We move stock on loaded racks through our warehouses with hand-pulled trucks, and can't staff the work.
We need a driverless carrier that goes under a rack, lifts it, carries it away and sets it down.

1. Payload 1,000 kg, rack included. The load's centre is normally within 50 mm of the rack's middle, at worst anywhere in the square of its locating holes, and up to 850 mm above the floor.
2. Our racks have a flat underside 450 mm above the floor, 820 mm clear between the legs, and four locating holes 52 mm wide and 25 mm deep on a 420 mm square. A rack may stand 15 mm off its place. Its feet must clear the floor by 25 mm, within 8 s.
3. No longer than 1,350 mm. Empty, it turns on the spot within a 1,500 mm circle; it should do so laden too.
4. Mass with battery 250 kg.
5. At least 1.3 m/s laden on the level; ramps of 5%; door sills of 5 mm.
6. People use the same aisles. It must find its way without floor markings, and stop for anyone in its path, standing or lying, to ISO 3691-4.
7. 48 V, and 8 h between charges at an average draw of 240 W. It charges by itself at our docks: two spring shoes, 30 mm wide and 14 mm high, at 104 and 136 mm above the floor, reaching out 40 mm, 28 A. It may park 25 mm off sideways.
8. Dry indoor use, IP20.
9. One person changes the battery in the aisle, with hand tools, in 15 minutes.
10. 200 a year, at a build cost of about 15,000 dollars each.

---

**Under 450, over 1,000 kg**

The rack fixes the heights. With locating pins 20 high on a deck at 420, the tips pass 10 under the rack. A stroke of 60 brings the deck to 480 and the feet 30 off the floor. Each pin is a cone from 50 down to 6 across, so in a 52 hole it catches a rack that stands up to 23 off. Over the bumpers I take 1224 x 730, which leaves 45 a side between the legs.

My first mass estimate is 275 kg, so I size for 1,275 kg laden. The hard load case is the centre over a corner hole, 210 aside and 210 fore or aft.

**Keeping the drive wheels on the floor**

Two drive wheels at mid-length and four casters turn the robot about its own middle. Six wheels fixed to one frame fail at the end of a 5% ramp: the middle wheel must follow 0.05 x 450 / 2 = 11.3 mm, and in a dip it would hang. Sprung drive wheels have to press with 1,275 / 0.6 = 2.1 kN for a laden stop, and do so at every load. The empty robot weighs only 2.7 kN, so its four casters would keep 0.6 between them and it would rock on its springs.

So each side gets a rocker that carries the drive wheel and the rear caster, on a pivot 270 behind the wheel and 180 ahead of the caster. The frame stands on two pivots and the front casters. The pivots take 450 / 720 of it, and the wheels 180 / 450 of that: 25%, laden or empty. Laden, that is about 1.7 kN on each tyre with the drive unit's own weight. At a friction of 0.6 the pair grips with 2.0 kN. The rocker swings 2 degrees each way, enough for a crest or dip of 12.5.

The arm is 15 mm S355 plate, because the wheel stands outboard of it and twists it. The pivot pin of 20 runs in PTFE-lined bushes, which need no grease.

The price is stability aft. With the load 210 back and 850 high, a start at 1.0 m/s2 moves its effective centre to 210 + 850 / 9.81 = 297, which is 27 behind the pivots. That is 27 kg m against about 232 kg x 0.27 = 63 from the frame. I hold starts and stops to 1.0 m/s2, a slope's pull counted in, and put polyurethane buffers at the tail.

With 3.5% for rolling, a 5% ramp takes 1,275 x 9.81 x 0.085 = 1,063 N, or 53 N m a wheel. A 3.2 N m servo through a 20:1 hub reducer at 0.9 gives 57.6. At 3,000 rpm a 200 wheel would run at 1.57 m/s; I set 1.5. The reducer's tapered roller bearings carry the wheel, rated for 8 kN. The two motors lie end to end with 16 between them, which settles the track of 540.

The casters must swing round before a turn on the spot, and the lightly loaded tyres have to force them. Hence hard treads, crowned to a radius of 50.

**One motor, four screws**

A single central column would see 9.81 kN x 0.297 m = 2.9 kN m with the load over a corner, in very little height. Four jacks with a motor each need three more motors and drives, and one that lags tilts the rack. The cost aim settles it: one 750 W servo, a 4:1 bevel reducer, link shafts and two bevel gearboxes turn four worm screw jacks, 640 x 370 apart. The gearboxes are of opposite hand, so that all four spindles rise together.

The worst jack carries 530 / 640 x 395 / 370 x 9.81 = 8.7 kN at rest, plus its share of the deck and under 1 kN more in a stop, against a rating of 25. The load then lies 25 outside the jacks' line, and shoulder screws hold down the far side. With 24:1 in all, a lead of 6 and an efficiency of 0.21, the motor's 2.4 N m lifts 12.7 kN; load and deck need 10.4. At 2,880 rpm the deck rises at 12 mm/s. The Tr30 x 6 thread locks itself.

Screws dislike side load. The subframe therefore floats by 1 mm on PTFE discs over the jacks, and four 25 mm posts in bronze bushes guide it.

**Plate, sheet and a mass limit**

At 200 a year I want no casting patterns or press tools. The chassis is laser-cut S235, mostly 5 thick, tabbed together and welded. Welding pulls plates out of true, so the seats for jacks, gearboxes and bushes are milled afterwards on both shelves in one clamping. Dowels then place each housing: one in a round hole, one in a slot, so that scatter in their distance can't jam them.

The deck is 12 mm aluminium, 27 kg where steel would be 78. Square tubes under it bring the load to the jacks, and solid bosses through them take the deck screws. The hood is DC01 sheet, 2 and 3 thick, rolled and welded. A pleated fabric bellows closes the 78 between hood and deck.

**Seeing people**

A bumper edge that gives a few millimetres can't stop 1,275 kg, so two safety laser scanners do it, and also give the navigation data. From 1.5 m/s, 0.15 s of response and 1.0 m/s2 take 0.225 + 1.125 = 1.35 m; the field is 2.1 m long, within the scanner's 3. With the load over a front corner hole the lighter tyre slips in a stop; the longer distance, and the field and speed to suit, have to be worked out. Edges back them up at the dock, where the speed is held to 0.03 m/s.

The scanners look out of slots 255 to 305 above the floor. Lower down, the front is full of controllers and the rear must open for the battery. The consequence is given at the end, under People.

**Power, leads and service**

A 48 V, 40 Ah lithium iron phosphate battery holds 1,920 Wh, which is 8 h at 240 W with nothing in reserve. It lies in the rear bay, its underside 4 above the bumper, and slides out to the rear. The charge panel closes the bay and carries the dock contacts, main switch, fuse and key switch. Two drawer plugs connect it as it slides home, so no loose lead joins it to the robot.

The battery's power leads and the rear scanner's data lead run outside the left girder, the other signal leads from the rear outside the right one, in hooks. The wheel motors' leads and the deck's earth strap have slack for their travel. The hood carries its own leads, which end in two plugs.

Assembly goes from the chassis to the rockers, then the drive units, pushed in from the sides. Drives, lift, guides, control tray and scanners follow. Then come subframe, hood, bellows and deck, and last the bumpers, battery and charge panel from outside. A drive unit comes out sideways once deck, bellows and hood are off; the lift stays.

**Against the brief**

- Payload: met by calculation with the load within 50 of the middle, where a front caster takes 222 + 54 + 43 kg, and about 60 more in a stop, of its 600; a load test must confirm it. Missed with its centre over a front corner hole: a front caster then carries about 333 + 228 + 43 = 604 kg at rest, from half the front share, the lean to one side and the frame. Its rating is 600, and a stop adds more. Missed too in a start with the centre over a rear corner hole: the front casters keep almost nothing, so one pivot takes about 591 + 432 = 1,023 kg, from half the weight and the lean, and passes 270 / 450 of it, 614 kg, to its caster. All four casters must be stronger ones, their rating worked out for that stop and start. Whether they fit under the control tray and the switchgear, and still swing round, must be checked.
- Rack: met, 440 high lowered and 730 wide. Feet clear by 30, in 60 / 12 = 5 s. The cones catch 23 off; sliding a full rack into place is to be tested.
- Length 1,224, turning circle about 1,343: met on size. Turns on the spot, empty or with the load within 50 of the middle, are to be tested. Missed at the worst positions: with the load far aside the lighter tyre slips and the robot drifts, and over a front corner hole it doesn't start to turn. The load diagram in the manual says so. More weight on the tyres would cost stability aft, so I ask the buyer whether such racks can be reloaded nearer the middle.
- Mass: missed. Chassis 70, deck and subframe 58, rockers with drives 38, lift 32, battery and electrics 39, hood 30 and casters 10 make 277 kg, and the stronger casters and larger battery will add to that. Even an aluminium hood would save only about 20, so I ask the buyer whether 250 may be passed.
- Speed 1.5 m/s: met by calculation with the load near the middle. 5% ramps: not shown, as 53 N m of 57.6 rests on a guessed 3.5% for rolling. That must be measured; above 4.2% the servo must be stronger. With the load 210 aside ramps are missed: the wheel on its side then pulls 0.86 of the 1.06 kN, which is 86 N m and beyond the servo's rating. This too hangs on the buyer's answer about reloading; failing that, the servos must be stronger. Over a front corner hole the lighter tyre grips with about 0.2 kN at most, where the level asks 0.09 and a ramp 0.21: the level is to be tested there, and a ramp needs the rack reloaded.
- Sills: missed from rest, which would ask about 2.3 kN against 2.0 of grip. Crossing on the move is to be tested. Stopped against a sill, the robot backs off and takes a run, at a speed the test has to find.
- Navigation without markings: to be tested.
- People: standing, to be tested. Lying, missed: the scan plane, about 280 up, passes over them. The flanks are also unseen in a turn on the spot. Both need a cure in the design: the scanners must go to two opposite corners, where they see the flanks too, with their plane below the 200 of ISO 3691-4's lying test body. Room beside the casters and the shadows of the hood and the rack's legs have to be worked out.
- 8 h: to be tested, without reserve. A worn battery falls short, so a larger one is needed that one person can still lift. The bay has no room to spare, so whether one fits must be checked.
- Dock: met on position; the contacts lie 23 behind the bumper's face, within the shoes' 40, and allow (90 - 30) / 2 = 30 sideways. Charging is to be tested.
- IP20: missed. A 12.5 mm probe passes the openings round the casters, so the bare interface board and the switchgear's studs need covers.
- Battery change: four screws and five plugs; the time is to be tested.
- Cost: not costed; parts and labour must be priced before release. The single lift motor, untooled plate work and bought drive parts serve it.

Two more points stay open. The lift has no hand drive, and releasing the brakes for pushing needs 24 V from the battery or a charger. A dead robot would be stuck under its rack, so it needs a crank and a brake release that work without either. A hump can put half the laden frame, 6 kN, on one rocker's stop, and the bar of 280 above it then takes 6 x 0.28 / 4 = 0.42 kN m. At the shelves' thickness of 10 it would see about 790 MPa at its tapped hole and bend. So it is 20 thick and sees about 200, where S235 yields at 225. With the load 210 aside, though, the stop takes about 10 kN and the bar sees 330, so it must be wider. A blow at speed adds to that, so the manual limits crests and dips to the 12.5 that the rockers follow.

The model that follows doesn't yet have the moved scanners, the stronger casters, the larger battery, the wider stop bars, the covers, the crank and the brake release; they hold up its release.

design.py (build123d, millimetres) builds the pieces and their assembly, and ends with product, the parts list, where each made piece names the folder of its shop programs. Its other words: bodies: what moves as one, the first standing still; joins: how the copies of a body hold; joints: a tree, each at 0 in the pose drawn; stops: copies that meet at the end of a range; couples: gears, screws, belts and cables; rolls: how it runs on the floor; cables: drawn only; order: each copy with the way it comes from, and how far; show: about six seconds of the product at work; along: threaded on before the wire is fixed; slings: cloth or cord fast to two bodies; carries: the load of its use; yearly: how many are made in a year; spec: the ratings, loads, sizes and flows of such a product; drives: what moves each axis; tools: tool points with their payload. Part 1 of 4:

FILE: design.py
"""X forward, Y left, Z up from the floor."""
import math

from build123d import *


# ---------------------------------------------------------------- body and deck
BODY_L, BODY_W, CORNER_R = 1192, 700, 100
END_X, SIDE_Y = BODY_L / 2, BODY_W / 2
CORNER_X, CORNER_Y = END_X - CORNER_R, SIDE_Y - CORNER_R
GROUND_CLEARANCE, STROKE, OVERRUN = 20, 60, 2
DECK_TOP, DECK_T = 420, 12
DECK_Z = DECK_TOP - DECK_T
PIN_XY, PIN_D, PIN_H, PIN_COLLAR, PIN_TIP_D = 210, 50, 20, 5, 6
PIN_SPIGOT_D, PIN_SPIGOT_L, PIN_SEAT, PIN_THREAD_L = 20, 3.5, 4, 14
EYE_HOLE_X, EYE_HOLE_D = 400, 40  # lifting eyes, DIN 580 M12, are screwed in through these
SMALL_HOLE_X, SMALL_HOLE_Y, SMALL_HOLE_D = 75, (127, 143), 5
JACK_X, JACK_Y, CROSS_XY = 320, 185, 105  # the deck's eight screws stand over the jacks and the cross tubes

# ---------------------------------------------------------------- bellows
FOLD_CREST, FOLD_ROOT, FOLD_TIP, FOLD_R, FLANKS = 6, 33, 3, 1.5, 5  # measured inward from the body's outline
BELLOWS_T, BELLOWS_CUT = 1, 95
HEM_TOP, HEM_FOOT = 10, 57
STRIP_W, STRIP_T, SIDE_STRIP_L, END_STRIP_L = 12, 3, 940, 440
DECK_STRIP_IN, SIDE_STRIP_HOLES, END_STRIP_HOLES = 18, (-310, 310), (-146, 146)
HOOD_STRIP_IN, SIDE_CLAMP_HOLES, END_CLAMP_HOLES = 48, (-420, -140, 140, 420), (-170, 170)

# ---------------------------------------------------------------- hood
HOOD_Z0, HOOD_TOP, SKIN_T, SKIN_BEND_R, SEAM_GAP = 35, 330, 2, 2, 0.2
RING_T, RING_W = 3, 62
RING_Z = HOOD_TOP - RING_T
HOOD_SCREW_X, HOOD_SCREW_Y = (-290, 0, 290), 333
SLOT_Z0, SLOT_Z1, FRONT_SLOT_X, REAR_SLOT_X = 255, 305, 436, 488
WELL_X0, WELL_X1, WELL_Y = 510, 586, 62  # the opening in which a lidar stands
ROOF_T, LIGHT_H, LIGHT_X, LIGHT_Y = 3, 12, 483, 235
BROW_Z, BROW_LAP = SLOT_Z1 + ROOF_T, 30  # the ends of a brow lie on steps of the skirt
LIGHT_Z = BROW_Z + LIGHT_H / 2
LENS_T, LENS_W, LENS_LAP, LED_T, LED_H = 15, 8, 10, 2.5, 10
STOP_X, STOP_Z, CUP_D, CUP_DEPTH, CUP_WALL, STOP_D, STOP_PROUD = (385, -418), 280, 60, 26, 2, 40, 5
STOP_BRACKET_W, STOP_BRACKET_H, STOP_HOLE_D = 68, 44, 22.3
START_Z, START_D, START_HOLE_D = 204, 30, 25.3
HATCH_W, HATCH_H, HATCH_Z, HATCH_GAP, KNOB_Y, KNOB_D, KNOB_H = 122, 31, 232.5, 0.6, 36, 14, 10
HATCH_FRAME, HATCH_REACH, HATCH_TAB_L, KNOB_SHANK = (140, 40, 6), 20, 10, 8
CLIP_GROOVE_D, CLIP_GROOVE_W, CLIP_D, CLIP_T, CLIP_Z, CLIP_ROOM_D, CLIP_ROOM = 3.2, 0.7, 7, 0.6, -2.3, 10, 2  # DIN 6799
ANTENNA_Z0, ANTENNA_Z1, ANTENNA_SLOT_W, ANTENNA_D, ANTENNA_R = 81, 228, 16, 10, 90
POCKET_WALL, POCKET_R, POCKET_LIP = 3, 78, 14
BAY_W, BAY_TOP, DOCK_Z = 392, 212, 120  # the battery comes out through this opening in the rear
LIDAR_X, LIDAR_BASE, LIDAR_WINDOW_D, LIDAR_CAP_D = 543, 80, 54, 66
LIDAR_L, LIDAR_BASE_H, LIDAR_H, LIDAR_PITCH, LIDAR_THREAD_L = 86, 35, 80, 60, 10
LIDAR_BACK = LIDAR_L - LIDAR_BASE / 2

# ---------------------------------------------------------------- bumpers
BUMPER_L, BUMPER_W, BUMPER_R, BUMPER_H = 1224, 730, 115, 27
BAND_T, BAND_X, BAND_END_R, BAND_SCREW_X = 6, 400, 8, 418
BAND_PIN_Y, DOWEL_D, DOWEL_L, DOWEL_SEAT_D, DOWEL_FIT_D = 175, 6, 16, 5.98, 6.03  # ISO 2338
BAND_Z = HOOD_Z0 + BUMPER_H / 2
NOTCH_X, NOTCH_Z, NOTCH_R = 396, 64, 10
CAP_X0, CAP_X1, CAP_X2 = 444, 456, 466
EDGE_LEAD_Y, EDGE_LEAD_D = 70, 12  # an edge's M8 plug passes through the band here
EDGE_SOCKET_X, EDGE_SOCKET, EDGE_SOCKET_NOSE, EDGE_SOCKET_HOLE = 540, (24, 36, 32), 8, 11
WEB_GROMMET_BORE = 8  # the rear socket's lead leaves the bay through the right web
COIL_X, COIL_R, COIL_TURNS = 574, 10, 7  # an edge's coiled lead

# ---------------------------------------------------------------- chassis, all
PLATE_T, PLATE_BEND_R, BASE_L, BASE_W, BASE_R = 5, 5, 1110, 660, 60
BASE_TOP = GROUND_CLEARANCE + PLATE_T
TAB_L, TAB_PLAY, TAB_X, TAB_Y = 30, 0.3, 280, 110  # upright plates stand in slots of the base plate, and the shelves sit on the bulkheads' tabs
GIRDER_Y, GIRDER_X, GIRDER_STEP_X, GIRDER_FLANGE_Y, ARCH_X, ARCH_Z = 310, 510, 325, 345, 115, 225
BULKHEAD_X, WEB_Y, WEB_NOSE_X, HATCHWAY = 145, 145, 575, (250, 140, 117)  # the bulkhead's opening: wide, high, its middle
SHELF_X0, SHELF_X1, SHELF_Z, SHELF_T, SHELF_CUT = 140, 385, 212, 10, 45
SEAT_DEPTH, SEAT_GAP, SEAT_R = 2, 1.5, 7.5  # the lift's seats are milled after welding, clear of the feet's raw outlines
SHELF_TOP = SHELF_Z + SHELF_T
SEAT_Z = SHELF_TOP - SEAT_DEPTH
CASTER_X, CASTER_Y, CASTER_H, CASTER_PLATE_T, CASTER_WELL_D, CASTER_BOLT = 450, 230, 128, 10, 168, 42
CASTER_WHEEL_D, CASTER_TREAD, CASTER_TRAIL, CASTER_TOP_T, CASTER_ARCH_W, CASTER_ARCH_Z = 100, 22, 30, 7, 75, 88
CASTER_CROWN_R = 50  # hard, crowned treads let the laden casters swing round when the robot turns on the spot
TRAY_Z, TRAY_HOLE_X, TRAY_HOLE_Y = CASTER_H + CASTER_PLATE_T, 28, 35  # the front caster plates carry the control tray
LEDGE_X, LEDGE_Z, LEDGE_T, GEAR_X, GEAR_Y, GEAR_HOLE_Y = 490, 175, 8, (-413, -465), 205, 35  # the ledges over the rear casters carry the switchgear and the tail buffers
LEDGE_TOP = LEDGE_Z + LEDGE_T
LUG_T, LUG_L, LUG_HOLE = 5, 38, 25
SKIRT_BUFFER_X, SKIRT_BUFFER_Z, SKIRT_BUFFER_D, SKIRT_BUFFER_H = (-330, -130, 130, 330), 45, 15, 30  # they back the skirt's foot against a knock
HOOK_X, HOOK_Z, HOOK_W, HOOK_T, HOOK_OUT, HOOK_LIP, HOOK_BELOW, HOOK_ABOVE = (-312, -80, 80, 312), 260, 12, 2.5, 30, 46, 56, 8

# ---------------------------------------------------------------- rockers and drive units, all
# On each side a rocker carries the drive wheel and the rear caster, and the frame stands on the two pivots and the front casters.
# The drive wheels take 450 / 720 x 180 / 450 = 25% of frame and load, and most of the rockers: laden, 1.7 kN on a tyre and 2.3 kN on a caster.
# The frame rears once the centre of 1000 kg is 329 aft at rest, behind the rear jacks; or 232 aft at 1.0 m/s2 and a height of 980, behind the rear pins.
# The load's centre lies within the pins' square. The drives hold starts and stops to 1.0 m/s2, a slope's pull counted in; their peak torque is for sills.
WHEEL_D, WHEEL_W, WHEEL_Y, WHEEL_RATIO = 200, 60, 270, 20
RIM_D, RIM_BORE, RIM_WEB, RIM_INSIDE, RIM_PCD = 170, 120, 20, 154, 140
HUB_FLANGE_D, HUB_FLANGE_T, HUB_PILOT_D, HUB_PCD, HUB_NECK, HUB_NECK_D = 156, 12, 120, 140, 42, 104  # the motor passes through the pilot's bore
CLAMP_PORT_D, CLAMP_PORT_Z = 10, 16  # the key's way to a reducer's clamp screw, from the motor's flange
RIM_SEAT = 2 * HUB_FLANGE_T + 1
CARRIER_Y, CARRIER_T, CARRIER_X, CARRIER_LOW, CARRIER_HIGH, CARRIER_R = WHEEL_Y - WHEEL_W / 2 - RIM_SEAT, 15, 84, 26, 182, 10
ROCKER_Y, ROCKER_SWING, ROCKER_WAY, ROCKER_WAIST = CARRIER_Y - CARRIER_T / 2, 2, 45, 122  # 2 degrees follow a crest or dip of 12.5; the ends of a 5% slope need 11.3
PIVOT_X, PIVOT_Z, PIVOT_D, PIVOT_PLAY, PIVOT_OUT = 270, 65, 20, 0.5, 12
ROCKER_KNEE_X, WINDOW_X, WINDOW_Z = 260, (175, 355), (105, 192)  # girders and rear webs have a window over the pivot
SOCKET_D, SOCKET_H, SOCKET_SPIGOT_D, SPIGOT_PLAY = 40, 12, 30, 0.4
PIVOT_BUSH_D, PIVOT_BUSH_L, PIVOT_FLANGE_D, PIVOT_FLANGE_T = 23, 20, 30, 1.5  # ISO 3547
PIVOT_TUBE_D, PIVOT_SPIGOT_D = 40, 35
PIVOT_TUBE_Y = (WEB_Y + PLATE_T + SOCKET_H + PIVOT_PLAY + PIVOT_FLANGE_T, GIRDER_Y - SOCKET_H - PIVOT_PLAY - PIVOT_FLANGE_T)
KEEPER_L, KEEPER_W, KEEPER_T, KEEPER_HOLE_X, KEEPER_BITE = 60, 20, 5, 18, 4  # DIN 15058
KEEPER_Z = PIVOT_Z + PIVOT_D / 2 - KEEPER_BITE + KEEPER_W / 2
CASTER_PAD_T, CASTER_PAD_W, CASTER_PAD_NOSE, PAD_RIB = 12, 108, 62, 24
PAD_FORK_L, PAD_FORK_W, PAD_SHOULDER = 50, 40, 70  # the pad's fork straddles the carrier, and passes the base plate's slot with it
BUFFER_D, BUFFER_H, BUFFER_STUD, STOP_BAR_W, STOP_BAR_T, NOSE_BUFFER_Y = 30, 20, 10, 40, 20, 200
# A frame that rears lands on the tail buffers with its base plate 10 off the floor; the whole laden weight squeezes them by 3, which leaves 5.5.
TAIL_BUFFER_D, TAIL_BUFFER_H, TAIL_BUFFER_Y = 40, 28, 262
MOTOR_SQUARE, MOTOR_PILOT_D, MOTOR_PCD, MOTOR_SHAFT_D, MOTOR_SHAFT_L, MOTOR_FLANGE_T = 80, 70, 90, 19, 35, 10
WHEEL_MOTOR_L, LIFT_MOTOR_L, MOTOR_PLUG_OUT, POWER_PLUG_Z, ENCODER_PLUG_Z = 165, 150, 56, 60, 22

# ---------------------------------------------------------------- lift, all
SHAFT_Z, SHAFT_D, KEY_W, KEY_L, KEY_DEPTH, KEY_END = 275, 16, 5, 20, 3, 2.5  # DIN 6885 A 5 x 5
LIFT_RATIO, JACK_RATIO, JACK_LEAD, SPINDLE_D = 4, 6, 6, 30
WORM_OFFSET, JACK_FOOT_T, JACK_H, JACK_TUBE_D, JACK_TUBE_L, JACK_SLIDE = 45, 14, 98, 42, 40, 30
JACK_HOLES = [(x, y) for x in (-75, 40) for y in (-52, 52)]
JACK_FOOT_X, JACK_FOOT_Y = (JACK_HOLES[0][0] - 10, JACK_HOLES[-1][0] + 10), JACK_HOLES[-1][1] + 10
JACK_DOWELS, BOX_DOWELS, FOOT_DOWEL_L = [(25, 52), (25, -52)], [(32, 49), (-32, -49)], 20  # two dowels locate each housing
DOWEL_SLOT_L = 7  # the second dowel of a pair stands in a slot
CROSS_X = JACK_X - WORM_OFFSET
BOX_SIZE, BOX_FOOT, BOX_FOOT_T, BOX_HOLE, BOX_BOSS, BOX_SHAFT, ADAPTER_L = 80, 118, 10, 48, 48, 75, 80
COUPLING_D, COUPLING_L, COUPLING_GRIP, LINK_D = 40, 66, 25, 20
COUPLING_AT = BOX_SHAFT - COUPLING_GRIP + COUPLING_L / 2
SHAFT_GAP = COUPLING_L - 2 * COUPLING_GRIP
WORM_END, LINK_L = JACK_Y - BOX_SHAFT - SHAFT_GAP, CROSS_X - 2 * BOX_SHAFT - 2 * SHAFT_GAP
REDUCER_PLATE_L, REDUCER_PLATE_W, REDUCER_PLATE_T, REDUCER_PLATE_X, REDUCER_PLATE_Y = 350, 136, 12, 160, 45
REDUCER_Z = SEAT_Z + REDUCER_PLATE_T - SEAT_DEPTH
TUBE, TUBE_WALL, TUBE_R, SUBFRAME_X, PAD_T, PAD_STOCK = 40, 3, 4.5, 460, 10, 2  # the pads are faced after welding
BOSS_D, BOSS_THREAD_L = 18, 16  # bright bar h11, which slips into a drilled hole of its size
EYE_BOSS, EYE_THREAD_L, EYE_NECK_D, EYE_SUNK = 30, 24, 36, 2  # the collar of a DIN 580 M12 eye, 30 across, seats 2 under the deck's top
EYE_SEAT = TUBE / 2 + DECK_T - EYE_SUNK
TUBE_Z, PAD_Z = DECK_Z - TUBE / 2, DECK_Z - TUBE - PAD_T
END_TUBE_X = EYE_HOLE_X + (EYE_BOSS + TUBE) / 2
CROSS_TUBE_X, CROSS_TUBE_L = (CROSS_XY, -CROSS_XY, END_TUBE_X, -END_TUBE_X), 2 * JACK_Y - TUBE
FLANGE_D, FLANGE_T, FLANGE_HUB_D, FLANGE_PCD, SPINDLE_STUD = 108, 12, 45, 88, 28
SLIDE_T, SHOULDER_D, SHOULDER_L, FLOAT = 1.5, 10, 12, 1  # the subframe floats on the jacks, so that the posts take the side loads
FLANGE_TOP = PAD_Z - SLIDE_T
FLANGE_H = FLANGE_TOP - SEAT_Z - JACK_H - OVERRUN  # the hubs meet the jacks' housings: the lower stop
POST_X, POST_Y, POST_D, POST_STUD = 198, 255, 25, 36
POST_FLATS, POST_FLAT_H, POST_FLAT_Z = 22, 14, -11  # for an ISO 691 spanner, which reaches them over the girder; they never enter the bush
GUIDE_D, GUIDE_BELOW, GUIDE_ABOVE, GUIDE_FLANGE_D, GUIDE_FLANGE_T, GUIDE_PCD = 35, 50, 16, 62, 6, 50
POST_Z0 = SEAT_Z - GUIDE_BELOW - STROKE - OVERRUN  # the washers under the posts meet the bushes: the upper stop
COLLAR_Z, COLLAR_D, COLLAR_H, STOP_WASHER_D, STOP_WASHER_T = 242, 40, 16, 34, 5
SENSOR_Y, SENSOR_FOOT, SENSOR_HOLE_X, SENSOR_HOLE_Y, SENSOR_L, SENSOR_GAP = 215, 36, 11, 25, 55, 2
SENSOR_Z = (COLLAR_Z, COLLAR_Z + COLLAR_H + STROKE)  # each switch trips as an edge of the collar reaches its axis

# ---------------------------------------------------------------- electrics, all
SHEET_T, SHEET_BEND_R, PANEL_T, PANEL_BEND_R = 2, 2, 3, 3
BATTERY_L, BATTERY_W, BATTERY_H, BATTERY_Z = 335, 280, 140, 66  # it slides out over the rear bumper
BATTERY_X = BULKHEAD_X + PLATE_T + BATTERY_L
TRAY_NOTCH = (40, 20)  # in the battery tray at each pivot: long, deep
TRAY_RELIEF = 5  # in its edges, where the rear casters' wheels swing past
BATTERY_SCREWS, BATTERY_CLAMP_W, BATTERY_CLAMP_X, BATTERY_TRAY_X, BATTERY_PAD_T = [(-512, 35), (-512, -35)], 100, 526, 555, 3
PANEL_X, PANEL_GAP, PANEL_SCREW_Z, PANEL_ROW, FUSE_Y, RELEASE_Y = 566, 2, 135, 181, 70, -40
# The charge panel plugs in as it slides home: its two drawer plugs enter receptacles outside the rear webs, clear of the battery's way.
DRAWER_PLUG, DRAWER_NOSE, DRAWER_LEAD_IN, DRAWER_PLAY, DRAWER_HOLE = (32, 40, 29), (26, 30, 14), 2, 0.2, 12  # wide, high, long
RECEPTACLE, RECEPTACLE_HOLE, RECEPTACLE_SCREW_Z, DRAWER_Z, DRAWER_GAP = (36, 50, 28), 7, 160, 184, 1
DRAWER_Y, DRAWER_TOP = WEB_Y + PLATE_T + RECEPTACLE[0] / 2, DRAWER_Z + DRAWER_PLUG[1] / 2
RECEPTACLE_X = PANEL_X - PANEL_T - DRAWER_PLUG[2] - DRAWER_GAP - RECEPTACLE[2] / 2
CHOPPER_X, CHOPPER, CHOPPER_HOLE, CHOPPER_EAR = 100, (140, 60, 30), 80, 3
FITTING_Y, FITTING_HOLE_D, FITTING_PITCH = 98, 41, 42
BLOCK, BLOCK_SCREW, BLOCK_WINDOW = (120, 76, 20), (52, 28), (84, 52)
DOCK_L, DOCK_W, DOCK_T, DOCK_R, DOCK_SUNK, DOCK_PLAY, DOCK_Y, DOCK_HOLE = 90, 22, 5, 5, 2, 0.3, 16, 30
SLEEVE_D, SLEEVE_L, SLEEVE_FLANGE_D, SLEEVE_FLANGE_T = 10, BLOCK[2] - DOCK_SUNK + 0.1, 14, 2  # longer than its hole, so that no plastic is in the clamped joint
SLEEVE_HOLE_D = 10.2
DRIVE_TRAY_X, DRIVE_TRAY_W, DRIVE_TRAY_T, DRIVE_TRAY_SCREW_X, DRIVE_TRAY_SCREW_Y = (158, 420), 280, 6, (172, 408), 107
UNIT_X, UNIT_L, UNIT_W, UNIT_H, UNIT_EAR, EAR_T = 290, 160, 38, 100, 20, 2.5
UNIT_Y = {"right": -110, "converter": -55, "left": 0, "lift": 55, "block": 110}
TRAY_X, TRAY_Y, TRAY_T, TRAY_CUT, CASE_X, CASE_L, CASE_EAR = (392, 555), 295, 6, 45, 473, 120, 10
TRAY_TOP = TRAY_Z + TRAY_T
CASES = {"safety": (-215, 70, 55), "computer": (75, 140, 45), "router": (205, 80, 40)}  # y, width, height
BOARD_Y, BOARD_L, BOARD_W, BOARD_T, STANDOFF_H, STANDOFF_STUD = -90, 110, 140, 1.6, 8, 5
BOARD_HOLES = [(x, y) for x in (-50, 50) for y in (-65, 0, 65)]
PLUG_X, PLUG_ROWS = 41, (-51, -33, -15, 15, 33, 51)
BOARD_PLUGS = {name: (side * PLUG_X, y) for side, names in (
    (-1, ("lift top", "lift bottom", "supply", "drives", "battery", "charge")),
    (1, ("start", "right lights", "safety", "left lights", "computer", "router"))) for name, y in zip(names, PLUG_ROWS)}
SPEAKER_X, SPEAKER_SQUARE, SPEAKER_PITCH, SPEAKER_FLANGE_T = 490, 70, 58, 2
SHADE_X0, SHADE_X1, SHADE_Y, SHADE_H, SHADE_RIB, SHADE_SCREWS = 342, 505, 60, 80, 24, [(x, y) for x in (356, 377) for y in (42, -42)]
SHADE_HOLE, SHADE_HOLE_D, GROMMET_BORE = (432, 22), 20, 14
SERVICE_AT, SERVICE_BOX, SERVICE_HOLE = (563, -48.5), (40, 15, 22), 14
LIDAR_Z, LIDAR_PLUG_Y = SEAT_Z + SHEET_T, 11
HOOD_SOCKET_X, HOOD_SOCKET_Y, HOOD_SOCKET, HOOD_SOCKET_HOLE, HOOD_PLUG = 348, 91, (40, 44, 50), 28, 30

# ISO 273 clearance holes; ISO 10642 heads
CLEAR = {3: 3.4, 4: 4.5, 5: 5.5, 6: 6.6, 8: 9, 10: 11, 12: 13.5}
SINK = {d: 2.24 * d for d in (3, 4, 5, 8)}
LOW = (Align.CENTER, Align.CENTER, Align.MIN)
HIGH = (Align.CENTER, Align.CENTER, Align.MAX)


def corners(x, y, at=(0, 0)):
    return [(at[0] + i * x, at[1] + j * y) for i, j in ((1, 1), (1, -1), (-1, -1), (-1, 1))]


def circle(diameter, count, start=0):
    return [tuple(Vector(diameter / 2, 0).rotate(Axis.Z, start + 360 * k / count))[:2] for k in range(count)]


def level(points, z):
    return [(x, y, z) for x, y in points]


def holes(points, d, z=0, depth=None):
    """Holes down from height z, through unless a depth is given."""
    with Locations(*level(points, z)):
        Hole(d / 2) if depth is None else Cylinder(d / 2, depth, align=HIGH, mode=Mode.SUBTRACT)


def sunk_holes(places, d):
    """Holes for ISO 10642 screws, whose heads lie flush at the places."""
    with Locations(*places):
        Cone(CLEAR[d] / 2, SINK[d] / 2, (SINK[d] - CLEAR[d]) / 2, align=HIGH, mode=Mode.SUBTRACT)
        Cylinder(CLEAR[d] / 2, 2 * d, align=HIGH, mode=Mode.SUBTRACT)


def section(points, plane=Plane.XZ):
    """A closed outline through the points; for a round piece they are (radius, height)."""
    with BuildSketch(plane) as sketch:
        with BuildLine():
            Polyline(*points, close=True)
        make_face()
    return sketch.sketch


def folded(points, t, r, plane):
    """The section of a sheet whose middle runs through the points, with bends of inside radius r."""
    with BuildSketch(plane) as sketch:
        with BuildLine() as middle:
            FilletPolyline(*points, radius=r + t / 2)
        with BuildLine(mode=Mode.PRIVATE) as edge:
            sides = [middle.wire().offset_2d(t / 2, side=side, closed=False) for side in (Side.LEFT, Side.RIGHT)]
            add(sides)
            for end in (0, 1):
                Line(*(min((s @ 0, s @ 1), key=lambda p: (p - Vector(points[-end])).length) for s in sides))
        add(Face(Wire(edge.edges())))
    return sketch.sketch


def outline(inset=0, z=0):
    """The body's plan, drawn in by inset."""
    with BuildSketch(Plane.XY.offset(z)) as sketch:
        RectangleRounded(BODY_L - 2 * inset, BODY_W - 2 * inset, CORNER_R - inset)
    return sketch.sketch


def block(x, y, z, mode=Mode.ADD):
    """A box between two values of each of x, y and z."""
    with Locations((sum(x) / 2, sum(y) / 2, sum(z) / 2)):
        Box(abs(x[1] - x[0]), abs(y[1] - y[0]), abs(z[1] - z[0]), mode=mode)


def rod(d, at, way, length, mode=Mode.ADD):
    """A cylinder that starts at a point and runs along a direction."""
    with Locations(Plane(at, z_dir=way)):
        Cylinder(d / 2, length, align=LOW, mode=mode)


def facing(at, way):
    """The place at a point whose z axis points along a direction."""
    return Plane(at, z_dir=way).location


# ================================================================ deck
DECK_SCREWS = corners(JACK_X, JACK_Y) + corners(CROSS_XY, CROSS_XY)
PINS = corners(PIN_XY, PIN_XY)
EYE_HOLES = [(EYE_HOLE_X, 0), (-EYE_HOLE_X, 0)]
SMALL_HOLES = [(-s * SMALL_HOLE_X, s * y) for s in (1, -1) for y in SMALL_HOLE_Y]


def rim_points(inset, along_side, along_end):
    return [(x, s * (SIDE_Y - inset)) for s in (1, -1) for x in along_side] + [(s * (END_X - inset), y) for s in (1, -1) for y in along_end]


DECK_STRIP_SCREWS = rim_points(DECK_STRIP_IN, SIDE_STRIP_HOLES, END_STRIP_HOLES)
HOOD_STRIP_SCREWS = rim_points(HOOD_STRIP_IN, SIDE_CLAMP_HOLES, END_CLAMP_HOLES)
HOOD_SCREWS = [(x, s * HOOD_SCREW_Y) for s in (1, -1) for x in HOOD_SCREW_X]


def make_deck():
    with BuildPart() as deck:
        extrude(outline(), DECK_T)
        holes(EYE_HOLES, EYE_HOLE_D)
        holes(SMALL_HOLES, SMALL_HOLE_D)
        holes(PINS, PIN_SPIGOT_D, DECK_T, PIN_SEAT)
        sunk_holes(level(DECK_SCREWS, DECK_T), 8)
        sunk_holes([facing(at, (0, 0, -1)) for at in level(PINS, 0)], 8)
        sunk_holes(level(DECK_STRIP_SCREWS, DECK_T), 3)
        holes(DECK_STRIP_SCREWS, CLEAR[3])
    return deck.part


PIN_PROFILE = [(PIN_SPIGOT_D / 2 - 0.55, -PIN_SPIGOT_L), (PIN_SPIGOT_D / 2 - 0.05, 0.5 - PIN_SPIGOT_L), (PIN_SPIGOT_D / 2 - 0.05, 0),
               (PIN_D / 2, 0), (PIN_D / 2, PIN_COLLAR), (PIN_TIP_D / 2, PIN_H)]


def make_locating_pin():
    with BuildPart() as pin:
        revolve(section([(0, -PIN_SPIGOT_L), *PIN_PROFILE, (0, PIN_H)]), Axis.Z)
        rod(8, (0, 0, -PIN_SPIGOT_L), (0, 0, 1), PIN_THREAD_L, Mode.SUBTRACT)
    return pin.part


# ================================================================ bellows
BELLOWS_H = DECK_Z - HOOD_TOP
BELLOWS_CORNER_L = BELLOWS_CUT * math.sqrt(2)
BELLOWS_SIDE_L, BELLOWS_END_L = BODY_L - 2 * BELLOWS_CUT, BODY_W - 2 * BELLOWS_CUT


def bellows_panel(length, deck_holes=(), hood_holes=()):
    """A pleated panel along x, mitred at both ends; y runs inward from the body's outline."""
    rise = (BELLOWS_H - BELLOWS_T) / FLANKS
    depths = [FOLD_CREST - FOLD_TIP, *((FOLD_ROOT, FOLD_CREST) * (FLANKS // 2)), FOLD_ROOT + FOLD_TIP]
    pleats = [(y, BELLOWS_T / 2 + k * rise) for k, y in enumerate(depths)]
    mitre = HEM_FOOT * math.tan(math.radians(22.5))
    with BuildPart() as panel:
        extrude(folded([(HEM_FOOT, pleats[0][1]), *pleats, (HEM_TOP, pleats[-1][1])], BELLOWS_T, FOLD_R - BELLOWS_T / 2, Plane.YZ), length / 2, both=True)
        plan = [(-length / 2, 0), (length / 2, 0), (length / 2 - 2 * mitre, 2 * HEM_FOOT), (2 * mitre - length / 2, 2 * HEM_FOOT)]
        extrude(section(plan, Plane.XY), 2 * BELLOWS_H, both=True, mode=Mode.INTERSECT)
        if deck_holes:
            holes([(x, DECK_STRIP_IN) for x in deck_holes], CLEAR[3], BELLOWS_H, BELLOWS_T + 1)
            holes([(x, HOOD_STRIP_IN) for x in hood_holes], CLEAR[3])
    return panel.part


def make_bellows_side():
    return bellows_panel(BELLOWS_SIDE_L, SIDE_STRIP_HOLES, SIDE_CLAMP_HOLES)


def make_bellows_end():
    return bellows_panel(BELLOWS_END_L, END_STRIP_HOLES, END_CLAMP_HOLES)


def make_bellows_corner():
    return bellows_panel(BELLOWS_CORNER_L)


def strip(length, along, d):
    with BuildPart() as bar:
        with BuildSketch():
            RectangleRounded(length, STRIP_W, 2)
        extrude(amount=STRIP_T)
        holes([(x, 0) for x in along], d)
    return bar.part


def make_side_nut_strip():
    return strip(SIDE_STRIP_L, SIDE_STRIP_HOLES, 3)


def make_end_nut_strip():
    return strip(END_STRIP_L, END_STRIP_HOLES, 3)


def make_side_clamp_strip():
    return strip(SIDE_STRIP_L, SIDE_CLAMP_HOLES, CLEAR[3])


def make_end_clamp_strip():
    return strip(END_STRIP_L, END_CLAMP_HOLES, CLEAR[3])


# ================================================================ hood
ANTENNA_PLACES = [Rot(0, 0, turn) * Pos(CORNER_X, -CORNER_Y) * Rot(0, 0, -45) for turn in (0, 180)]


def make_skirt():
    """One strip, rolled at the four corners and butt-welded in the middle of the left side."""
    across = (-BODY_W, BODY_W)
    with BuildPart() as skirt:
        extrude(outline(z=HOOD_Z0), HOOD_TOP - HOOD_Z0)
        extrude(outline(SKIN_T), HOOD_TOP, mode=Mode.SUBTRACT)
        block((-SEAM_GAP / 2, SEAM_GAP / 2), (0, BODY_W), (0, HOOD_TOP), Mode.SUBTRACT)
        for s in (1, -1):  # the brows and the roofs go in here
            block((s * LIGHT_X, s * BODY_L), across, (SLOT_Z1, HOOD_TOP), Mode.SUBTRACT)
            block((s * (LIGHT_X - BROW_LAP), s * BODY_L), across, (BROW_Z + LIGHT_H, HOOD_TOP), Mode.SUBTRACT)
        block((FRONT_SLOT_X, BODY_L), across, (SLOT_Z0, SLOT_Z1), Mode.SUBTRACT)
        block((-REAR_SLOT_X, -BODY_L), across, (SLOT_Z0, SLOT_Z1), Mode.SUBTRACT)
        with BuildSketch(Plane.XZ):
            with Locations((NOTCH_X + END_X / 2, 0), (-NOTCH_X - END_X / 2, 0)):
                RectangleRounded(END_X, 2 * NOTCH_Z, NOTCH_R)
            with Locations(*[(x, STOP_Z) for x in STOP_X]):
                Circle(CUP_D / 2 + 0.5)
        extrude(amount=BODY_W, both=True, mode=Mode.SUBTRACT)
        rod(START_HOLE_D, (STOP_X[0], 0, START_Z), (0, -1, 0), BODY_W, Mode.SUBTRACT)
        with Locations((END_X, 0, HATCH_Z)):
            Box(10, HATCH_W, HATCH_H, mode=Mode.SUBTRACT)
        with Locations(*[place * Pos(CORNER_R, 0, ANTENNA_Z0) for place in ANTENNA_PLACES]):
            Box(10, ANTENNA_SLOT_W, ANTENNA_Z1 - ANTENNA_Z0, align=LOW, mode=Mode.SUBTRACT)
        with BuildSketch(Plane.YZ.offset(-END_X)):
            RectangleRounded(BAY_W, 2 * BAY_TOP, 5)
        extrude(amount=5, both=True, mode=Mode.SUBTRACT)
    return skirt.part


def make_brow():
    """The band over a lidar slot, rolled by itself and notched from below for two lights; z = 0 stands on the roof. Its seams are ground flush."""
    with BuildPart() as brow:
        extrude(outline(), HOOD_TOP - BROW_Z)
        extrude(outline(SKIN_T), HOOD_TOP, mode=Mode.SUBTRACT)
        block((LIGHT_X - BROW_LAP, BODY_L), (-BODY_W, BODY_W), (0, HOOD_TOP), Mode.INTERSECT)
        for s in (1, -1):
            block((0, BODY_L), (s * LIGHT_Y, s * BODY_W), (0, LIGHT_H), Mode.SUBTRACT)
    return brow.part


def make_top_ring():
    with BuildPart() as ring:
        extrude(outline(SKIN_T), RING_T)
        with BuildSketch():
            RectangleRounded(BODY_L - 2 * RING_W, BODY_W - 2 * RING_W, CORNER_R - 10)
        extrude(amount=RING_T, mode=Mode.SUBTRACT)
        sunk_holes(level(HOOD_SCREWS, RING_T), 4)
        holes(HOOD_STRIP_SCREWS, 3)
    return ring.part


def slot_wall(slot_x):
    """The left back wall of a lidar slot: where it begins, its direction, the normal toward the slot, its length."""
    start, end = Vector(WELL_X0, WELL_Y), Vector(slot_x, SIDE_Y - SKIN_T)
    way = (end - start).normalized()
    return start, way, Vector(way.Y, -way.X), (end - start).length - 1


def slot_floor(slot_x):
    """The floor of a lidar slot, its two back walls folded up; z = 0 is its top."""
    start, way, out, length = slot_wall(slot_x)
    a, b = start + out * SKIN_BEND_R, start + out * SKIN_BEND_R + way * length
    with BuildPart() as floor:
        half = [(WELL_X1, 0), (WELL_X1, WELL_Y), (a.X + 10, WELL_Y), tuple(a + out * 5)[:2], (a.X, a.Y), (b.X, b.Y), tuple(b + out * END_X)[:2], (BODY_L, 0)]
        extrude(section(half, Plane.XY), SKIN_T, dir=(0, 0, -1))
        extrude(outline(SKIN_T), -SKIN_T, mode=Mode.INTERSECT)
        middle = [(SKIN_BEND_R + 0.5, -SKIN_T / 2), (-SKIN_T / 2, -SKIN_T / 2), (-SKIN_T / 2, SLOT_Z1 - SLOT_Z0)]
        extrude(folded(middle, SKIN_T, SKIN_BEND_R, Plane(start, x_dir=out, z_dir=-way)), length, dir=way)
        mirror(about=Plane.XZ)
    return floor.part


def make_front_slot_floor():
    return slot_floor(FRONT_SLOT_X)


def make_rear_slot_floor():
    return slot_floor(REAR_SLOT_X)


def slot_roof(slot_x):
    """The roof of a lidar slot; its edge is the lip under the lights, and it laps 6 over the back walls, for the weld."""
    with BuildPart() as roof:
        extrude(outline(), ROOF_T)
        for s in (1, -1):
            block((0, LIGHT_X), (s * (SIDE_Y - SKIN_T), s * BODY_W), (0, ROOF_T), Mode.SUBTRACT)
        half = [(WELL_X0 - 6, WELL_Y), (min(slot_x - 6, LIGHT_X - LENS_LAP), SIDE_Y), (BODY_L, SIDE_Y)]
        extrude(section(half + [(x, -y) for x, y in half[::-1]], Plane.XY), ROOF_T, both=True, mode=Mode.INTERSECT)
    return roof.part


def make_front_slot_roof():
    return slot_roof(FRONT_SLOT_X)


def make_rear_slot_roof():
    return slot_roof(REAR_SLOT_X)


def make_stop_bracket():
    """z = 0 is the skirt's outer face, and z points out."""
    x, z = (STOP_BRACKET_W + SKIN_T) / 2, -CUP_DEPTH - SKIN_T / 2
    with BuildPart() as bracket:
        extrude(folded([(-x, -SKIN_T), (-x, z), (x, z), (x, -SKIN_T)], SKIN_T, SKIN_BEND_R, Plane.XZ), STOP_BRACKET_H / 2, both=True)
        holes([(0, 0)], STOP_HOLE_D)
    return bracket.part


def make_stop_cup():
    r = CUP_D / 2
    with BuildPart() as cup:
        revolve(section([(STOP_HOLE_D / 2, -CUP_DEPTH), (r, -CUP_DEPTH), (r, 0), (r - CUP_WALL, 0),
                         (r - CUP_WALL, CUP_WALL - CUP_DEPTH), (STOP_HOLE_D / 2, CUP_WALL - CUP_DEPTH)]), Axis.Z)
    return cup.part


def make_stop_button():
    with BuildPart() as button:
        rod(STOP_D, (0, 0, STOP_PROUD), (0, 0, -1), 13)
        fillet(button.edges().sort_by(Axis.Z)[-1], 6)
        Cylinder(14.5, CUP_DEPTH - CUP_WALL, align=HIGH)
        Cylinder(11, CUP_DEPTH + 16, align=HIGH)  # M22 x 1.5 barrel, IEC 60947-5-1
    return button.part


def make_stop_contacts():
    """The button's ring nut with its two break contacts; z = 0 bears on the bracket."""
    with BuildPart() as contacts:
        Cylinder(15, 18, align=HIGH)
        block((-15, 15), (-19, 19), (-18, -42))
        holes([(0, 0)], 22, 0, 17)
        rod(10, (0, 0, -42), (0, 0, -1), 4)
    return contacts.part


def make_start_button():
    with BuildPart() as button:
        Cylinder(START_D / 2, 1.5, align=LOW)
        chamfer(button.edges().sort_by(Axis.Z)[-1], 0.8)
        Cylinder(12.5, 22, align=HIGH)  # M25 x 1 barrel
        Cylinder(6, 30, align=HIGH)
    return button.part


def corner_band(outer, width, lap, height):
    """A band behind a corner's light slot, about the corner's centre."""
    x0, y0 = LIGHT_X - CORNER_X - lap, LIGHT_Y - CORNER_Y - lap
    with BuildPart() as band:
        with BuildSketch():
            with Locations((-CORNER_R, -CORNER_R)):
                RectangleRounded(2 * (CORNER_R + outer), 2 * (CORNER_R + outer), outer)
                RectangleRounded(2 * (CORNER_R + outer - width), 2 * (CORNER_R + outer - width), outer - width, mode=Mode.SUBTRACT)
            with Locations((min(x0, y0), min(x0, y0))):
                Rectangle(2 * CORNER_R, 2 * CORNER_R, align=Align.MIN, mode=Mode.INTERSECT)
        extrude(amount=height)
    return band.part


def make_light_lens():
    return corner_band(CORNER_R - SKIN_T - 0.1, LENS_W, LENS_LAP, LENS_T)


def make_light_strip():
    return corner_band(CORNER_R - SKIN_T - 0.1 - LENS_W, LED_T, LENS_LAP / 2, LED_H)


def make_hatch():
    """Its outer face is z = 0, x runs to the left; the captive knob holds it and draws it out, and the tab at its right end keeps it from turning."""
    x = HATCH_W / 2 - HATCH_GAP
    with BuildPart() as hatch:
        middle = [(x, -SKIN_T / 2), (SKIN_T / 2 - x, -SKIN_T / 2), (SKIN_T / 2 - x, -HATCH_TAB_L)]
        extrude(folded(middle, SKIN_T, SKIN_BEND_R, Plane.XZ), HATCH_H / 2 - HATCH_GAP, both=True)
        holes([(KNOB_Y, 0)], CLEAR[4])
    return hatch.part


def make_hatch_frame():
    w, h, t = HATCH_FRAME
    with BuildPart() as frame:
        with BuildSketch():
            RectangleRounded(w, h, 3)
            with Locations((-HATCH_W / 2, 0)):
                Rectangle(6, HATCH_H, align=(Align.MIN, Align.CENTER), mode=Mode.SUBTRACT)
                Rectangle(HATCH_W / 2 + KNOB_Y - 10, HATCH_REACH, align=(Align.MIN, Align.CENTER), mode=Mode.SUBTRACT)
        extrude(amount=-t)
        holes([(KNOB_Y, 0)], 4)
        holes([(KNOB_Y, 0)], CLIP_ROOM_D, 0, CLIP_ROOM)
    return frame.part


KNOB_PROFILE = [(1.5, -KNOB_SHANK), (2, 0.5 - KNOB_SHANK), (2, 0), (KNOB_D / 2 - 2.5, 0), (KNOB_D / 2 - 2.5, KNOB_H / 3),
                (KNOB_D / 2, KNOB_H / 2), (KNOB_D / 2, KNOB_H - 1), (KNOB_D / 2 - 1, KNOB_H)]


def make_hatch_knob():
    with BuildPart() as knob:
        revolve(section([(0, -KNOB_SHANK), *KNOB_PROFILE, (0, KNOB_H)]), Axis.Z)
        with BuildSketch(Plane.XY.offset(CLIP_Z)):
            Circle(CLIP_D / 2)
            Circle(CLIP_GROOVE_D / 2, mode=Mode.SUBTRACT)
        extrude(amount=-CLIP_GROOVE_W, mode=Mode.SUBTRACT)
    return knob.part


def make_antenna_pocket():
    """About the corner's centre, x outward; z = 0 is the slot's lower end."""
    h, y, r = ANTENNA_Z1 - ANTENNA_Z0, ANTENNA_SLOT_W / 2, CORNER_R - SKIN_T - 0.1
    with BuildPart() as pocket:
        with Locations((0, 0, -POCKET_WALL)):
            Cylinder(r, h + 2 * POCKET_WALL, align=LOW)
            Cylinder(r - POCKET_WALL, h + 2 * POCKET_WALL, align=LOW, mode=Mode.SUBTRACT)
        block((0, CORNER_R), (-POCKET_LIP, POCKET_LIP), (-h, 2 * h), Mode.INTERSECT)
        block((POCKET_R, r - POCKET_WALL + 1), (-y - POCKET_WALL, y + POCKET_WALL), (-POCKET_WALL, h + POCKET_WALL))
        block((POCKET_R + POCKET_WALL, CORNER_R), (-y, y), (0, h), Mode.SUBTRACT)
        holes([(ANTENNA_R, 0)], CLEAR[6])
        holes([(ANTENNA_R, 0)], ANTENNA_D + 0.8, h + POCKET_WALL, POCKET_WALL)
    return pocket.part


def make_antenna():
    with BuildPart() as antenna:
        Cylinder(ANTENNA_D / 2, ANTENNA_Z1 - ANTENNA_Z0 - 2, align=LOW)
        fillet(antenna.edges().sort_by(Axis.Z)[-1], 3)
        Cylinder(3, 10, align=HIGH)
    return antenna.part


def make_lidar():
    """A safety laser scanner, about its axis: the housing stands under the slot's floor, and the head scans along the middle of the slot."""
    r, cap = LIDAR_WINDOW_D / 2, LIDAR_CAP_D / 2
    with BuildPart() as lidar:
        with BuildSketch():
            with Locations((-LIDAR_BACK, 0)):
                RectangleRounded(LIDAR_L, LIDAR_BASE, 3, align=(Align.MIN, Align.CENTER))
        extrude(amount=LIDAR_BASE_H)
        revolve(section([(0, 0), (r + 2, 0), (r + 2, LIDAR_BASE_H + 2), (r, LIDAR_BASE_H + 3), (r, LIDAR_H - 11),
                         (cap, LIDAR_H - 6), (cap, LIDAR_H), (0, LIDAR_H)]), Axis.Z)
        for s in (1, -1):  # M12 sockets: Ethernet on one, and on twelve poles of the other the supply, the OSSD pair and the field-select pairs
            rod(14, (-LIDAR_BACK, s * LIDAR_PLUG_Y, 15), (-1, 0, 0), 14)
        holes(corners(LIDAR_PITCH / 2, LIDAR_PITCH / 2), 5, LIDAR_THREAD_L, LIDAR_THREAD_L)
    return lidar.part

# ================================================================ bumpers
# A bumper slides on with its edge: two pins enter the lugs at its end, and the two screws on its sides hold it.
# The edge's coiled lead, 480 long, is plugged in while the bumper stands 220 out, and draws itself in behind the band.
BAND_SCREWS = [((BAND_SCREW_X, s * SIDE_Y), (0, s, 0)) for s in (1, -1)]
BAND_PINS = [(END_X, s * BAND_PIN_Y) for s in (1, -1)]


def make_bumper_band():
    """z = 0 is its middle."""
    with BuildPart() as band:
        extrude(outline(), BUMPER_H / 2, both=True)
        extrude(outline(BAND_T), BUMPER_H, both=True, mode=Mode.SUBTRACT)
        with BuildSketch(Plane.XZ):
            with Locations((BAND_X, 0)):
                RectangleRounded(END_X, BUMPER_H, BAND_END_R, align=(Align.MIN, Align.CENTER))
                SlotOverall(12, BAND_T, mode=Mode.SUBTRACT)
        extrude(amount=BODY_W, both=True, mode=Mode.INTERSECT)
        rod(EDGE_LEAD_D, (END_X, EDGE_LEAD_Y, 0), (-1, 0, 0), BAND_T, Mode.SUBTRACT)
        sunk_holes([facing((*at, 0), way) for at, way in BAND_SCREWS], 5)
        for at in level(BAND_PINS, 0):
            rod(DOWEL_SEAT_D, at, (-1, 0, 0), BAND_T, Mode.SUBTRACT)
    return band.part


def make_safety_edge():
    with BuildPart() as edge:
        with BuildSketch():
            RectangleRounded(BUMPER_L, BUMPER_W, BUMPER_R)
        extrude(amount=BUMPER_H / 2 - 0.5, both=True)
        fillet(edge.edges().filter_by(Axis.Z, reverse=True), 5)
        extrude(outline(), BUMPER_H, both=True, mode=Mode.SUBTRACT)
        block((CAP_X2, BODY_L), (-BODY_W, BODY_W), (-BUMPER_H, BUMPER_H), Mode.INTERSECT)
    return edge.part


def make_bumper_cap():
    """A ramp that shields the safety edge's end and its terminals; y = 0 lies on the band."""
    out = (BUMPER_W - BODY_W) / 2
    with BuildPart() as cap:
        plan = [(0, 0), (CAP_X2 - CAP_X0, 0), (CAP_X2 - CAP_X0, out), (CAP_X1 - CAP_X0, out), (0, 1.5)]
        extrude(section(plan, Plane.XY), BUMPER_H / 2, both=True)
        block((CAP_X1 - CAP_X0, CAP_X2 - CAP_X0), (3, out - 3), (-8, 8), Mode.SUBTRACT)
    return cap.part


EDGE_SOCKET_HOLES = [(0, EDGE_SOCKET_HOLE), (0, -EDGE_SOCKET_HOLE)]


def make_edge_socket():
    # on the base plate, facing the bumper along +x
    with BuildPart() as socket:
        Box(*EDGE_SOCKET, align=LOW)
        fillet(socket.edges().filter_by(Axis.Z), 2)
        rod(10, (EDGE_SOCKET[0] / 2, 0, BAND_Z - BASE_TOP), (1, 0, 0), EDGE_SOCKET_NOSE)  # M8, IEC 61076-2-104
        holes(EDGE_SOCKET_HOLES, 4, 9, 9)
    return socket.part


# ================================================================ chassis
CASTERS = corners(CASTER_X, CASTER_Y)
DRIVE_TRAY_SCREWS = [(x, s * DRIVE_TRAY_SCREW_Y) for x in DRIVE_TRAY_SCREW_X for s in (1, -1)]
SPEAKER_SCREWS = corners(SPEAKER_PITCH / 2, SPEAKER_PITCH / 2, (SPEAKER_X, 0))
CHOPPER_SCREWS = [(CHOPPER_X, s * CHOPPER_HOLE) for s in (1, -1)]
EDGE_SOCKET_SCREWS = corners(EDGE_SOCKET_X, EDGE_SOCKET_HOLE)
RECEPTACLE_SCREWS = [(RECEPTACLE_X + s * RECEPTACLE_HOLE, RECEPTACLE_SCREW_Z) for s in (1, -1)]
BASE_TAPS = DRIVE_TRAY_SCREWS + SPEAKER_SCREWS + CHOPPER_SCREWS
# Both girders are one piece, so each has the pivot's holes at both ends.
GIRDER_TAPS = {4: [(x, SKIRT_BUFFER_Z) for x in SKIRT_BUFFER_X] + [(x, HOOK_Z) for x in HOOK_X],
               5: [(s * PIVOT_X + k * KEEPER_HOLE_X, KEEPER_Z) for s in (1, -1) for k in (1, -1)]}
ROCKER_WAY_Y = (ROCKER_Y - ROCKER_WAY / 2, ROCKER_Y + ROCKER_WAY / 2)


def window(x, y, r):
    with Locations((sum(x) / 2, sum(y) / 2)):
        RectangleRounded(abs(x[1] - x[0]), abs(y[1] - y[0]), r, mode=Mode.SUBTRACT)


def tabs(along, z0, z1):
    with Locations(*[(u, (z0 + z1) / 2) for u in along]):
        Rectangle(TAB_L, z1 - z0)


def caster_arch(x):
    """Room for a caster's wheels as they swing past an upright plate."""
    window((x - CASTER_ARCH_W / 2, x + CASTER_ARCH_W / 2), (-CASTER_ARCH_Z, CASTER_ARCH_Z), 20)


def make_base_plate():
    with BuildPart() as base:
        with BuildSketch():
            RectangleRounded(BASE_L, BASE_W, BASE_R)
            with Locations(*CASTERS):
                Circle(CASTER_WELL_D / 2, mode=Mode.SUBTRACT)
            for s in (1, -1):
                window((-ARCH_X, ARCH_X), (s * (ROCKER_Y - 30), s * BASE_W), 10)
                window((0, -CASTER_X), [s * y for y in ROCKER_WAY_Y], 5)  # a rocker goes in from below
                for end in (1, -1):  # for the pivot tube, and to reach the posts' stop washers
                    window((end * (BULKHEAD_X + 11), end * (JACK_X + 25)), (s * (WEB_Y + 15), s * (GIRDER_Y - 10)), 5)
            for x in ((DRIVE_TRAY_SCREW_X[0] + 25, DRIVE_TRAY_SCREW_X[1] - 25), (-BULKHEAD_X - 30, -BATTERY_CLAMP_X)):  # covered by the trays
                window(x, (25 - WEB_Y, WEB_Y - 25), 20)
            with Locations((SPEAKER_X, 0)):
                with Locations((0, 0), *circle(36, 6)):
                    Circle(5, mode=Mode.SUBTRACT)
            with Locations(*corners(TAB_X, GIRDER_Y + PLATE_T / 2), *corners(TAB_X, WEB_Y + PLATE_T / 2)):
                Rectangle(TAB_L + TAB_PLAY, PLATE_T + TAB_PLAY, mode=Mode.SUBTRACT)
            with Locations(*corners(BULKHEAD_X + PLATE_T / 2, TAB_Y)):
                Rectangle(PLATE_T + TAB_PLAY, TAB_L + TAB_PLAY, mode=Mode.SUBTRACT)
        extrude(amount=PLATE_T)
        holes(BASE_TAPS, 4)
        sunk_holes([facing(at, (0, 0, -1)) for at in level(EDGE_SOCKET_SCREWS, 0)], 4)
    return base.part


def make_side_girder():
    """The left one; y = 0 is its inner face."""
    knee = RING_Z - 3 * PLATE_T
    half = [(GIRDER_X, BASE_TOP), (GIRDER_X, TRAY_Z + 8), (LEDGE_X, LEDGE_TOP + 8), (SHELF_X1 + 10, LEDGE_TOP + 8), (SHELF_X1 - SHELF_CUT + 5, SHELF_TOP + 6),
            (GIRDER_STEP_X, SHELF_TOP + 6), (GIRDER_STEP_X, knee)]
    with BuildPart() as girder:
        with BuildSketch(Plane.XZ):
            Polygon(*half, *[(-x, z) for x, z in half[::-1]], align=None)
            tabs((TAB_X, -TAB_X), GROUND_CLEARANCE, BASE_TOP)
            window((-ARCH_X, ARCH_X), (-ARCH_Z, ARCH_Z), 60)
            for s in (1, -1):
                window([s * x for x in WINDOW_X], WINDOW_Z, 20)
                window((s * 140, s * 295), (SHAFT_Z - 25, SHAFT_Z + 20), 15)
                caster_arch(s * CASTER_X)
            with Locations((PIVOT_X, PIVOT_Z), (-PIVOT_X, PIVOT_Z)):
                Circle((SOCKET_SPIGOT_D + SPIGOT_PLAY) / 2, mode=Mode.SUBTRACT)
            for d, points in GIRDER_TAPS.items():
                with Locations(*points):
                    Circle(d / 2, mode=Mode.SUBTRACT)
        extrude(amount=-PLATE_T)
        middle = [(PLATE_T / 2, knee), (PLATE_T / 2, RING_Z - PLATE_T / 2), (GIRDER_FLANGE_Y - GIRDER_Y, RING_Z - PLATE_T / 2)]
        extrude(folded(middle, PLATE_T, PLATE_BEND_R, Plane.YZ), GIRDER_STEP_X, both=True)
        holes([(x, HOOD_SCREW_Y - GIRDER_Y) for x in HOOD_SCREW_X], 4)
    return girder.part


def make_bulkhead():
    w, h, z = HATCHWAY
    with BuildPart() as bulkhead:
        with BuildSketch(Plane.YZ):
            with Locations((0, BASE_TOP)):
                Rectangle(2 * GIRDER_Y, SHELF_Z - BASE_TOP, align=(Align.CENTER, Align.MIN))
            tabs((TAB_Y, -TAB_Y), GROUND_CLEARANCE, SHELF_TOP)
            window((-w / 2, w / 2), (z - h / 2, z + h / 2), 15)
            for s in (1, -1):
                window([s * y for y in ROCKER_WAY_Y], (0, ROCKER_WAIST + 15), 10)
                window((s * (ROCKER_WAY_Y[1] + 22), s * (GIRDER_Y - 22)), (z - 20, z + h / 2), 10)
        extrude(amount=PLATE_T)
    return bulkhead.part


def web(rear):
    x0, top = BULKHEAD_X + PLATE_T, HOOD_Z0 + BUMPER_H
    end = ([(PANEL_X - PANEL_T, top), (PANEL_X - PANEL_T, LEDGE_Z), (SHELF_X1, LEDGE_Z)] if rear else
           [(BASE_L / 2 - 10, top), (GIRDER_X, CASTER_H), (SHELF_X1, CASTER_H)])
    with BuildPart() as plate:
        with BuildSketch(Plane.XZ):
            Polygon((x0, BASE_TOP), (BASE_L / 2 - 10, BASE_TOP), (BASE_L / 2, HOOD_Z0), (WEB_NOSE_X, HOOD_Z0), (WEB_NOSE_X, top), *end,
                    (SHELF_X1, SHELF_Z), (x0, SHELF_Z), align=None)
            tabs([TAB_X], GROUND_CLEARANCE, BASE_TOP)
            window(WINDOW_X, WINDOW_Z if rear else (55, WINDOW_Z[1]), 20)
            caster_arch(CASTER_X)
            if rear:
                window((SHELF_X1 + 10, LEDGE_X + 10), (CASTER_ARCH_Z + 25, LEDGE_Z - 20), 15)
                with Locations((PIVOT_X, PIVOT_Z)):
                    Circle((SOCKET_SPIGOT_D + SPIGOT_PLAY) / 2, mode=Mode.SUBTRACT)
                with Locations((EDGE_SOCKET_X, BAND_Z)):  # for the edge socket's lead
                    Circle(EDGE_LEAD_D / 2, mode=Mode.SUBTRACT)
                with Locations(*RECEPTACLE_SCREWS):
                    Circle(2, mode=Mode.SUBTRACT)
        extrude(amount=PLATE_T / 2, both=True)
    return plate.part


def make_web():
    return web(False)


def make_rear_web():
    """A side of the battery's bay; it carries a pivot, a ledge, the charge panel and one of its receptacles."""
    return web(True)


def both_sides(points):
    return [(x, s * y) for s in (1, -1) for x, y in points]


JACK_SCREWS = both_sides([(JACK_X + x, JACK_Y + y) for x, y in JACK_HOLES])
GUIDE_HOLES = circle(GUIDE_PCD, 3)
SENSOR_SCREWS = [(POST_X + s * SENSOR_HOLE_X, SENSOR_HOLE_Y - SENSOR_Y) for s in (1, -1)]
HOOD_SOCKET_SCREWS = both_sides([(HOOD_SOCKET_X + s * HOOD_SOCKET_HOLE, HOOD_SOCKET_Y) for s in (1, -1)])
SHELF_TAPS = {8: JACK_SCREWS + both_sides([(REDUCER_PLATE_X, REDUCER_PLATE_Y)]),
              6: corners(BOX_HOLE, BOX_HOLE, (CROSS_X, 0)),
              5: both_sides([(POST_X + x, POST_Y + y) for x, y in GUIDE_HOLES] + SENSOR_SCREWS) + SHADE_SCREWS,
              4: HOOD_SOCKET_SCREWS}
SHELF_BORES, GUIDE_SEAT_D = both_sides([(POST_X, POST_Y)]), GUIDE_FLANGE_D + 1
SHELF_DOWELS = [(REDUCER_PLATE_X, 0), *both_sides([(JACK_X + x, JACK_Y + y) for x, y in JACK_DOWELS]), *[(CROSS_X + x, y) for x, y in BOX_DOWELS]]
BOX_SEAT = (-BOX_FOOT / 2 - SEAT_GAP, BOX_FOOT / 2 + SEAT_GAP)
# Each seat, from x to x and from y to y. Only its floor bears; a housing slides along it onto its coupling, and is then dowelled.
SHELF_SEATS = [
    *[((JACK_X + JACK_FOOT_X[0] - SEAT_GAP, JACK_X + JACK_FOOT_X[1] + SEAT_GAP), sorted((s * (JACK_Y - JACK_FOOT_Y - SEAT_GAP), s * (JACK_Y + JACK_FOOT_Y + JACK_SLIDE))))
      for s in (1, -1)],
    ((CROSS_X + BOX_SEAT[0], SHELF_X1 + 20), BOX_SEAT),
    ((SHELF_X0 - 20, REDUCER_PLATE_L / 2 + 1), (-REDUCER_PLATE_W / 2 - 1, REDUCER_PLATE_W / 2 + 1))]


def seat(x, y, z):
    with BuildSketch(Plane.XY.offset(z)) as plan:
        with Locations((sum(x) / 2, sum(y) / 2)):
            RectangleRounded(x[1] - x[0], y[1] - y[0], SEAT_R)
    return plan.sketch


def shelf_blank():
    half = [(SHELF_X1, GIRDER_Y - SHELF_CUT), (SHELF_X1 - SHELF_CUT + 5, GIRDER_Y), (SHELF_X0, GIRDER_Y)]
    with BuildPart() as shelf:
        with BuildSketch():
            Polygon(*half, *[(x, -y) for x, y in half[::-1]], align=None)
            with Locations(*both_sides([(JACK_X, JACK_Y + JACK_SLIDE / 2)])):
                SlotCenterToCenter(JACK_SLIDE, JACK_TUBE_D + 2, rotation=90, mode=Mode.SUBTRACT)
            with Locations(*both_sides([(BULKHEAD_X + PLATE_T + TAB_PLAY / 2, TAB_Y)])):
                Rectangle(TAB_L, TAB_L + TAB_PLAY, align=(Align.MAX, Align.CENTER), mode=Mode.SUBTRACT)
            for s in (1, -1):
                window((BULKHEAD_X + 20, CROSS_X - 50), (s * 80, s * (WEB_Y - 10)), 10)
        extrude(amount=SHELF_T)
        holes(SHELF_BORES, GUIDE_D)
    return shelf.part
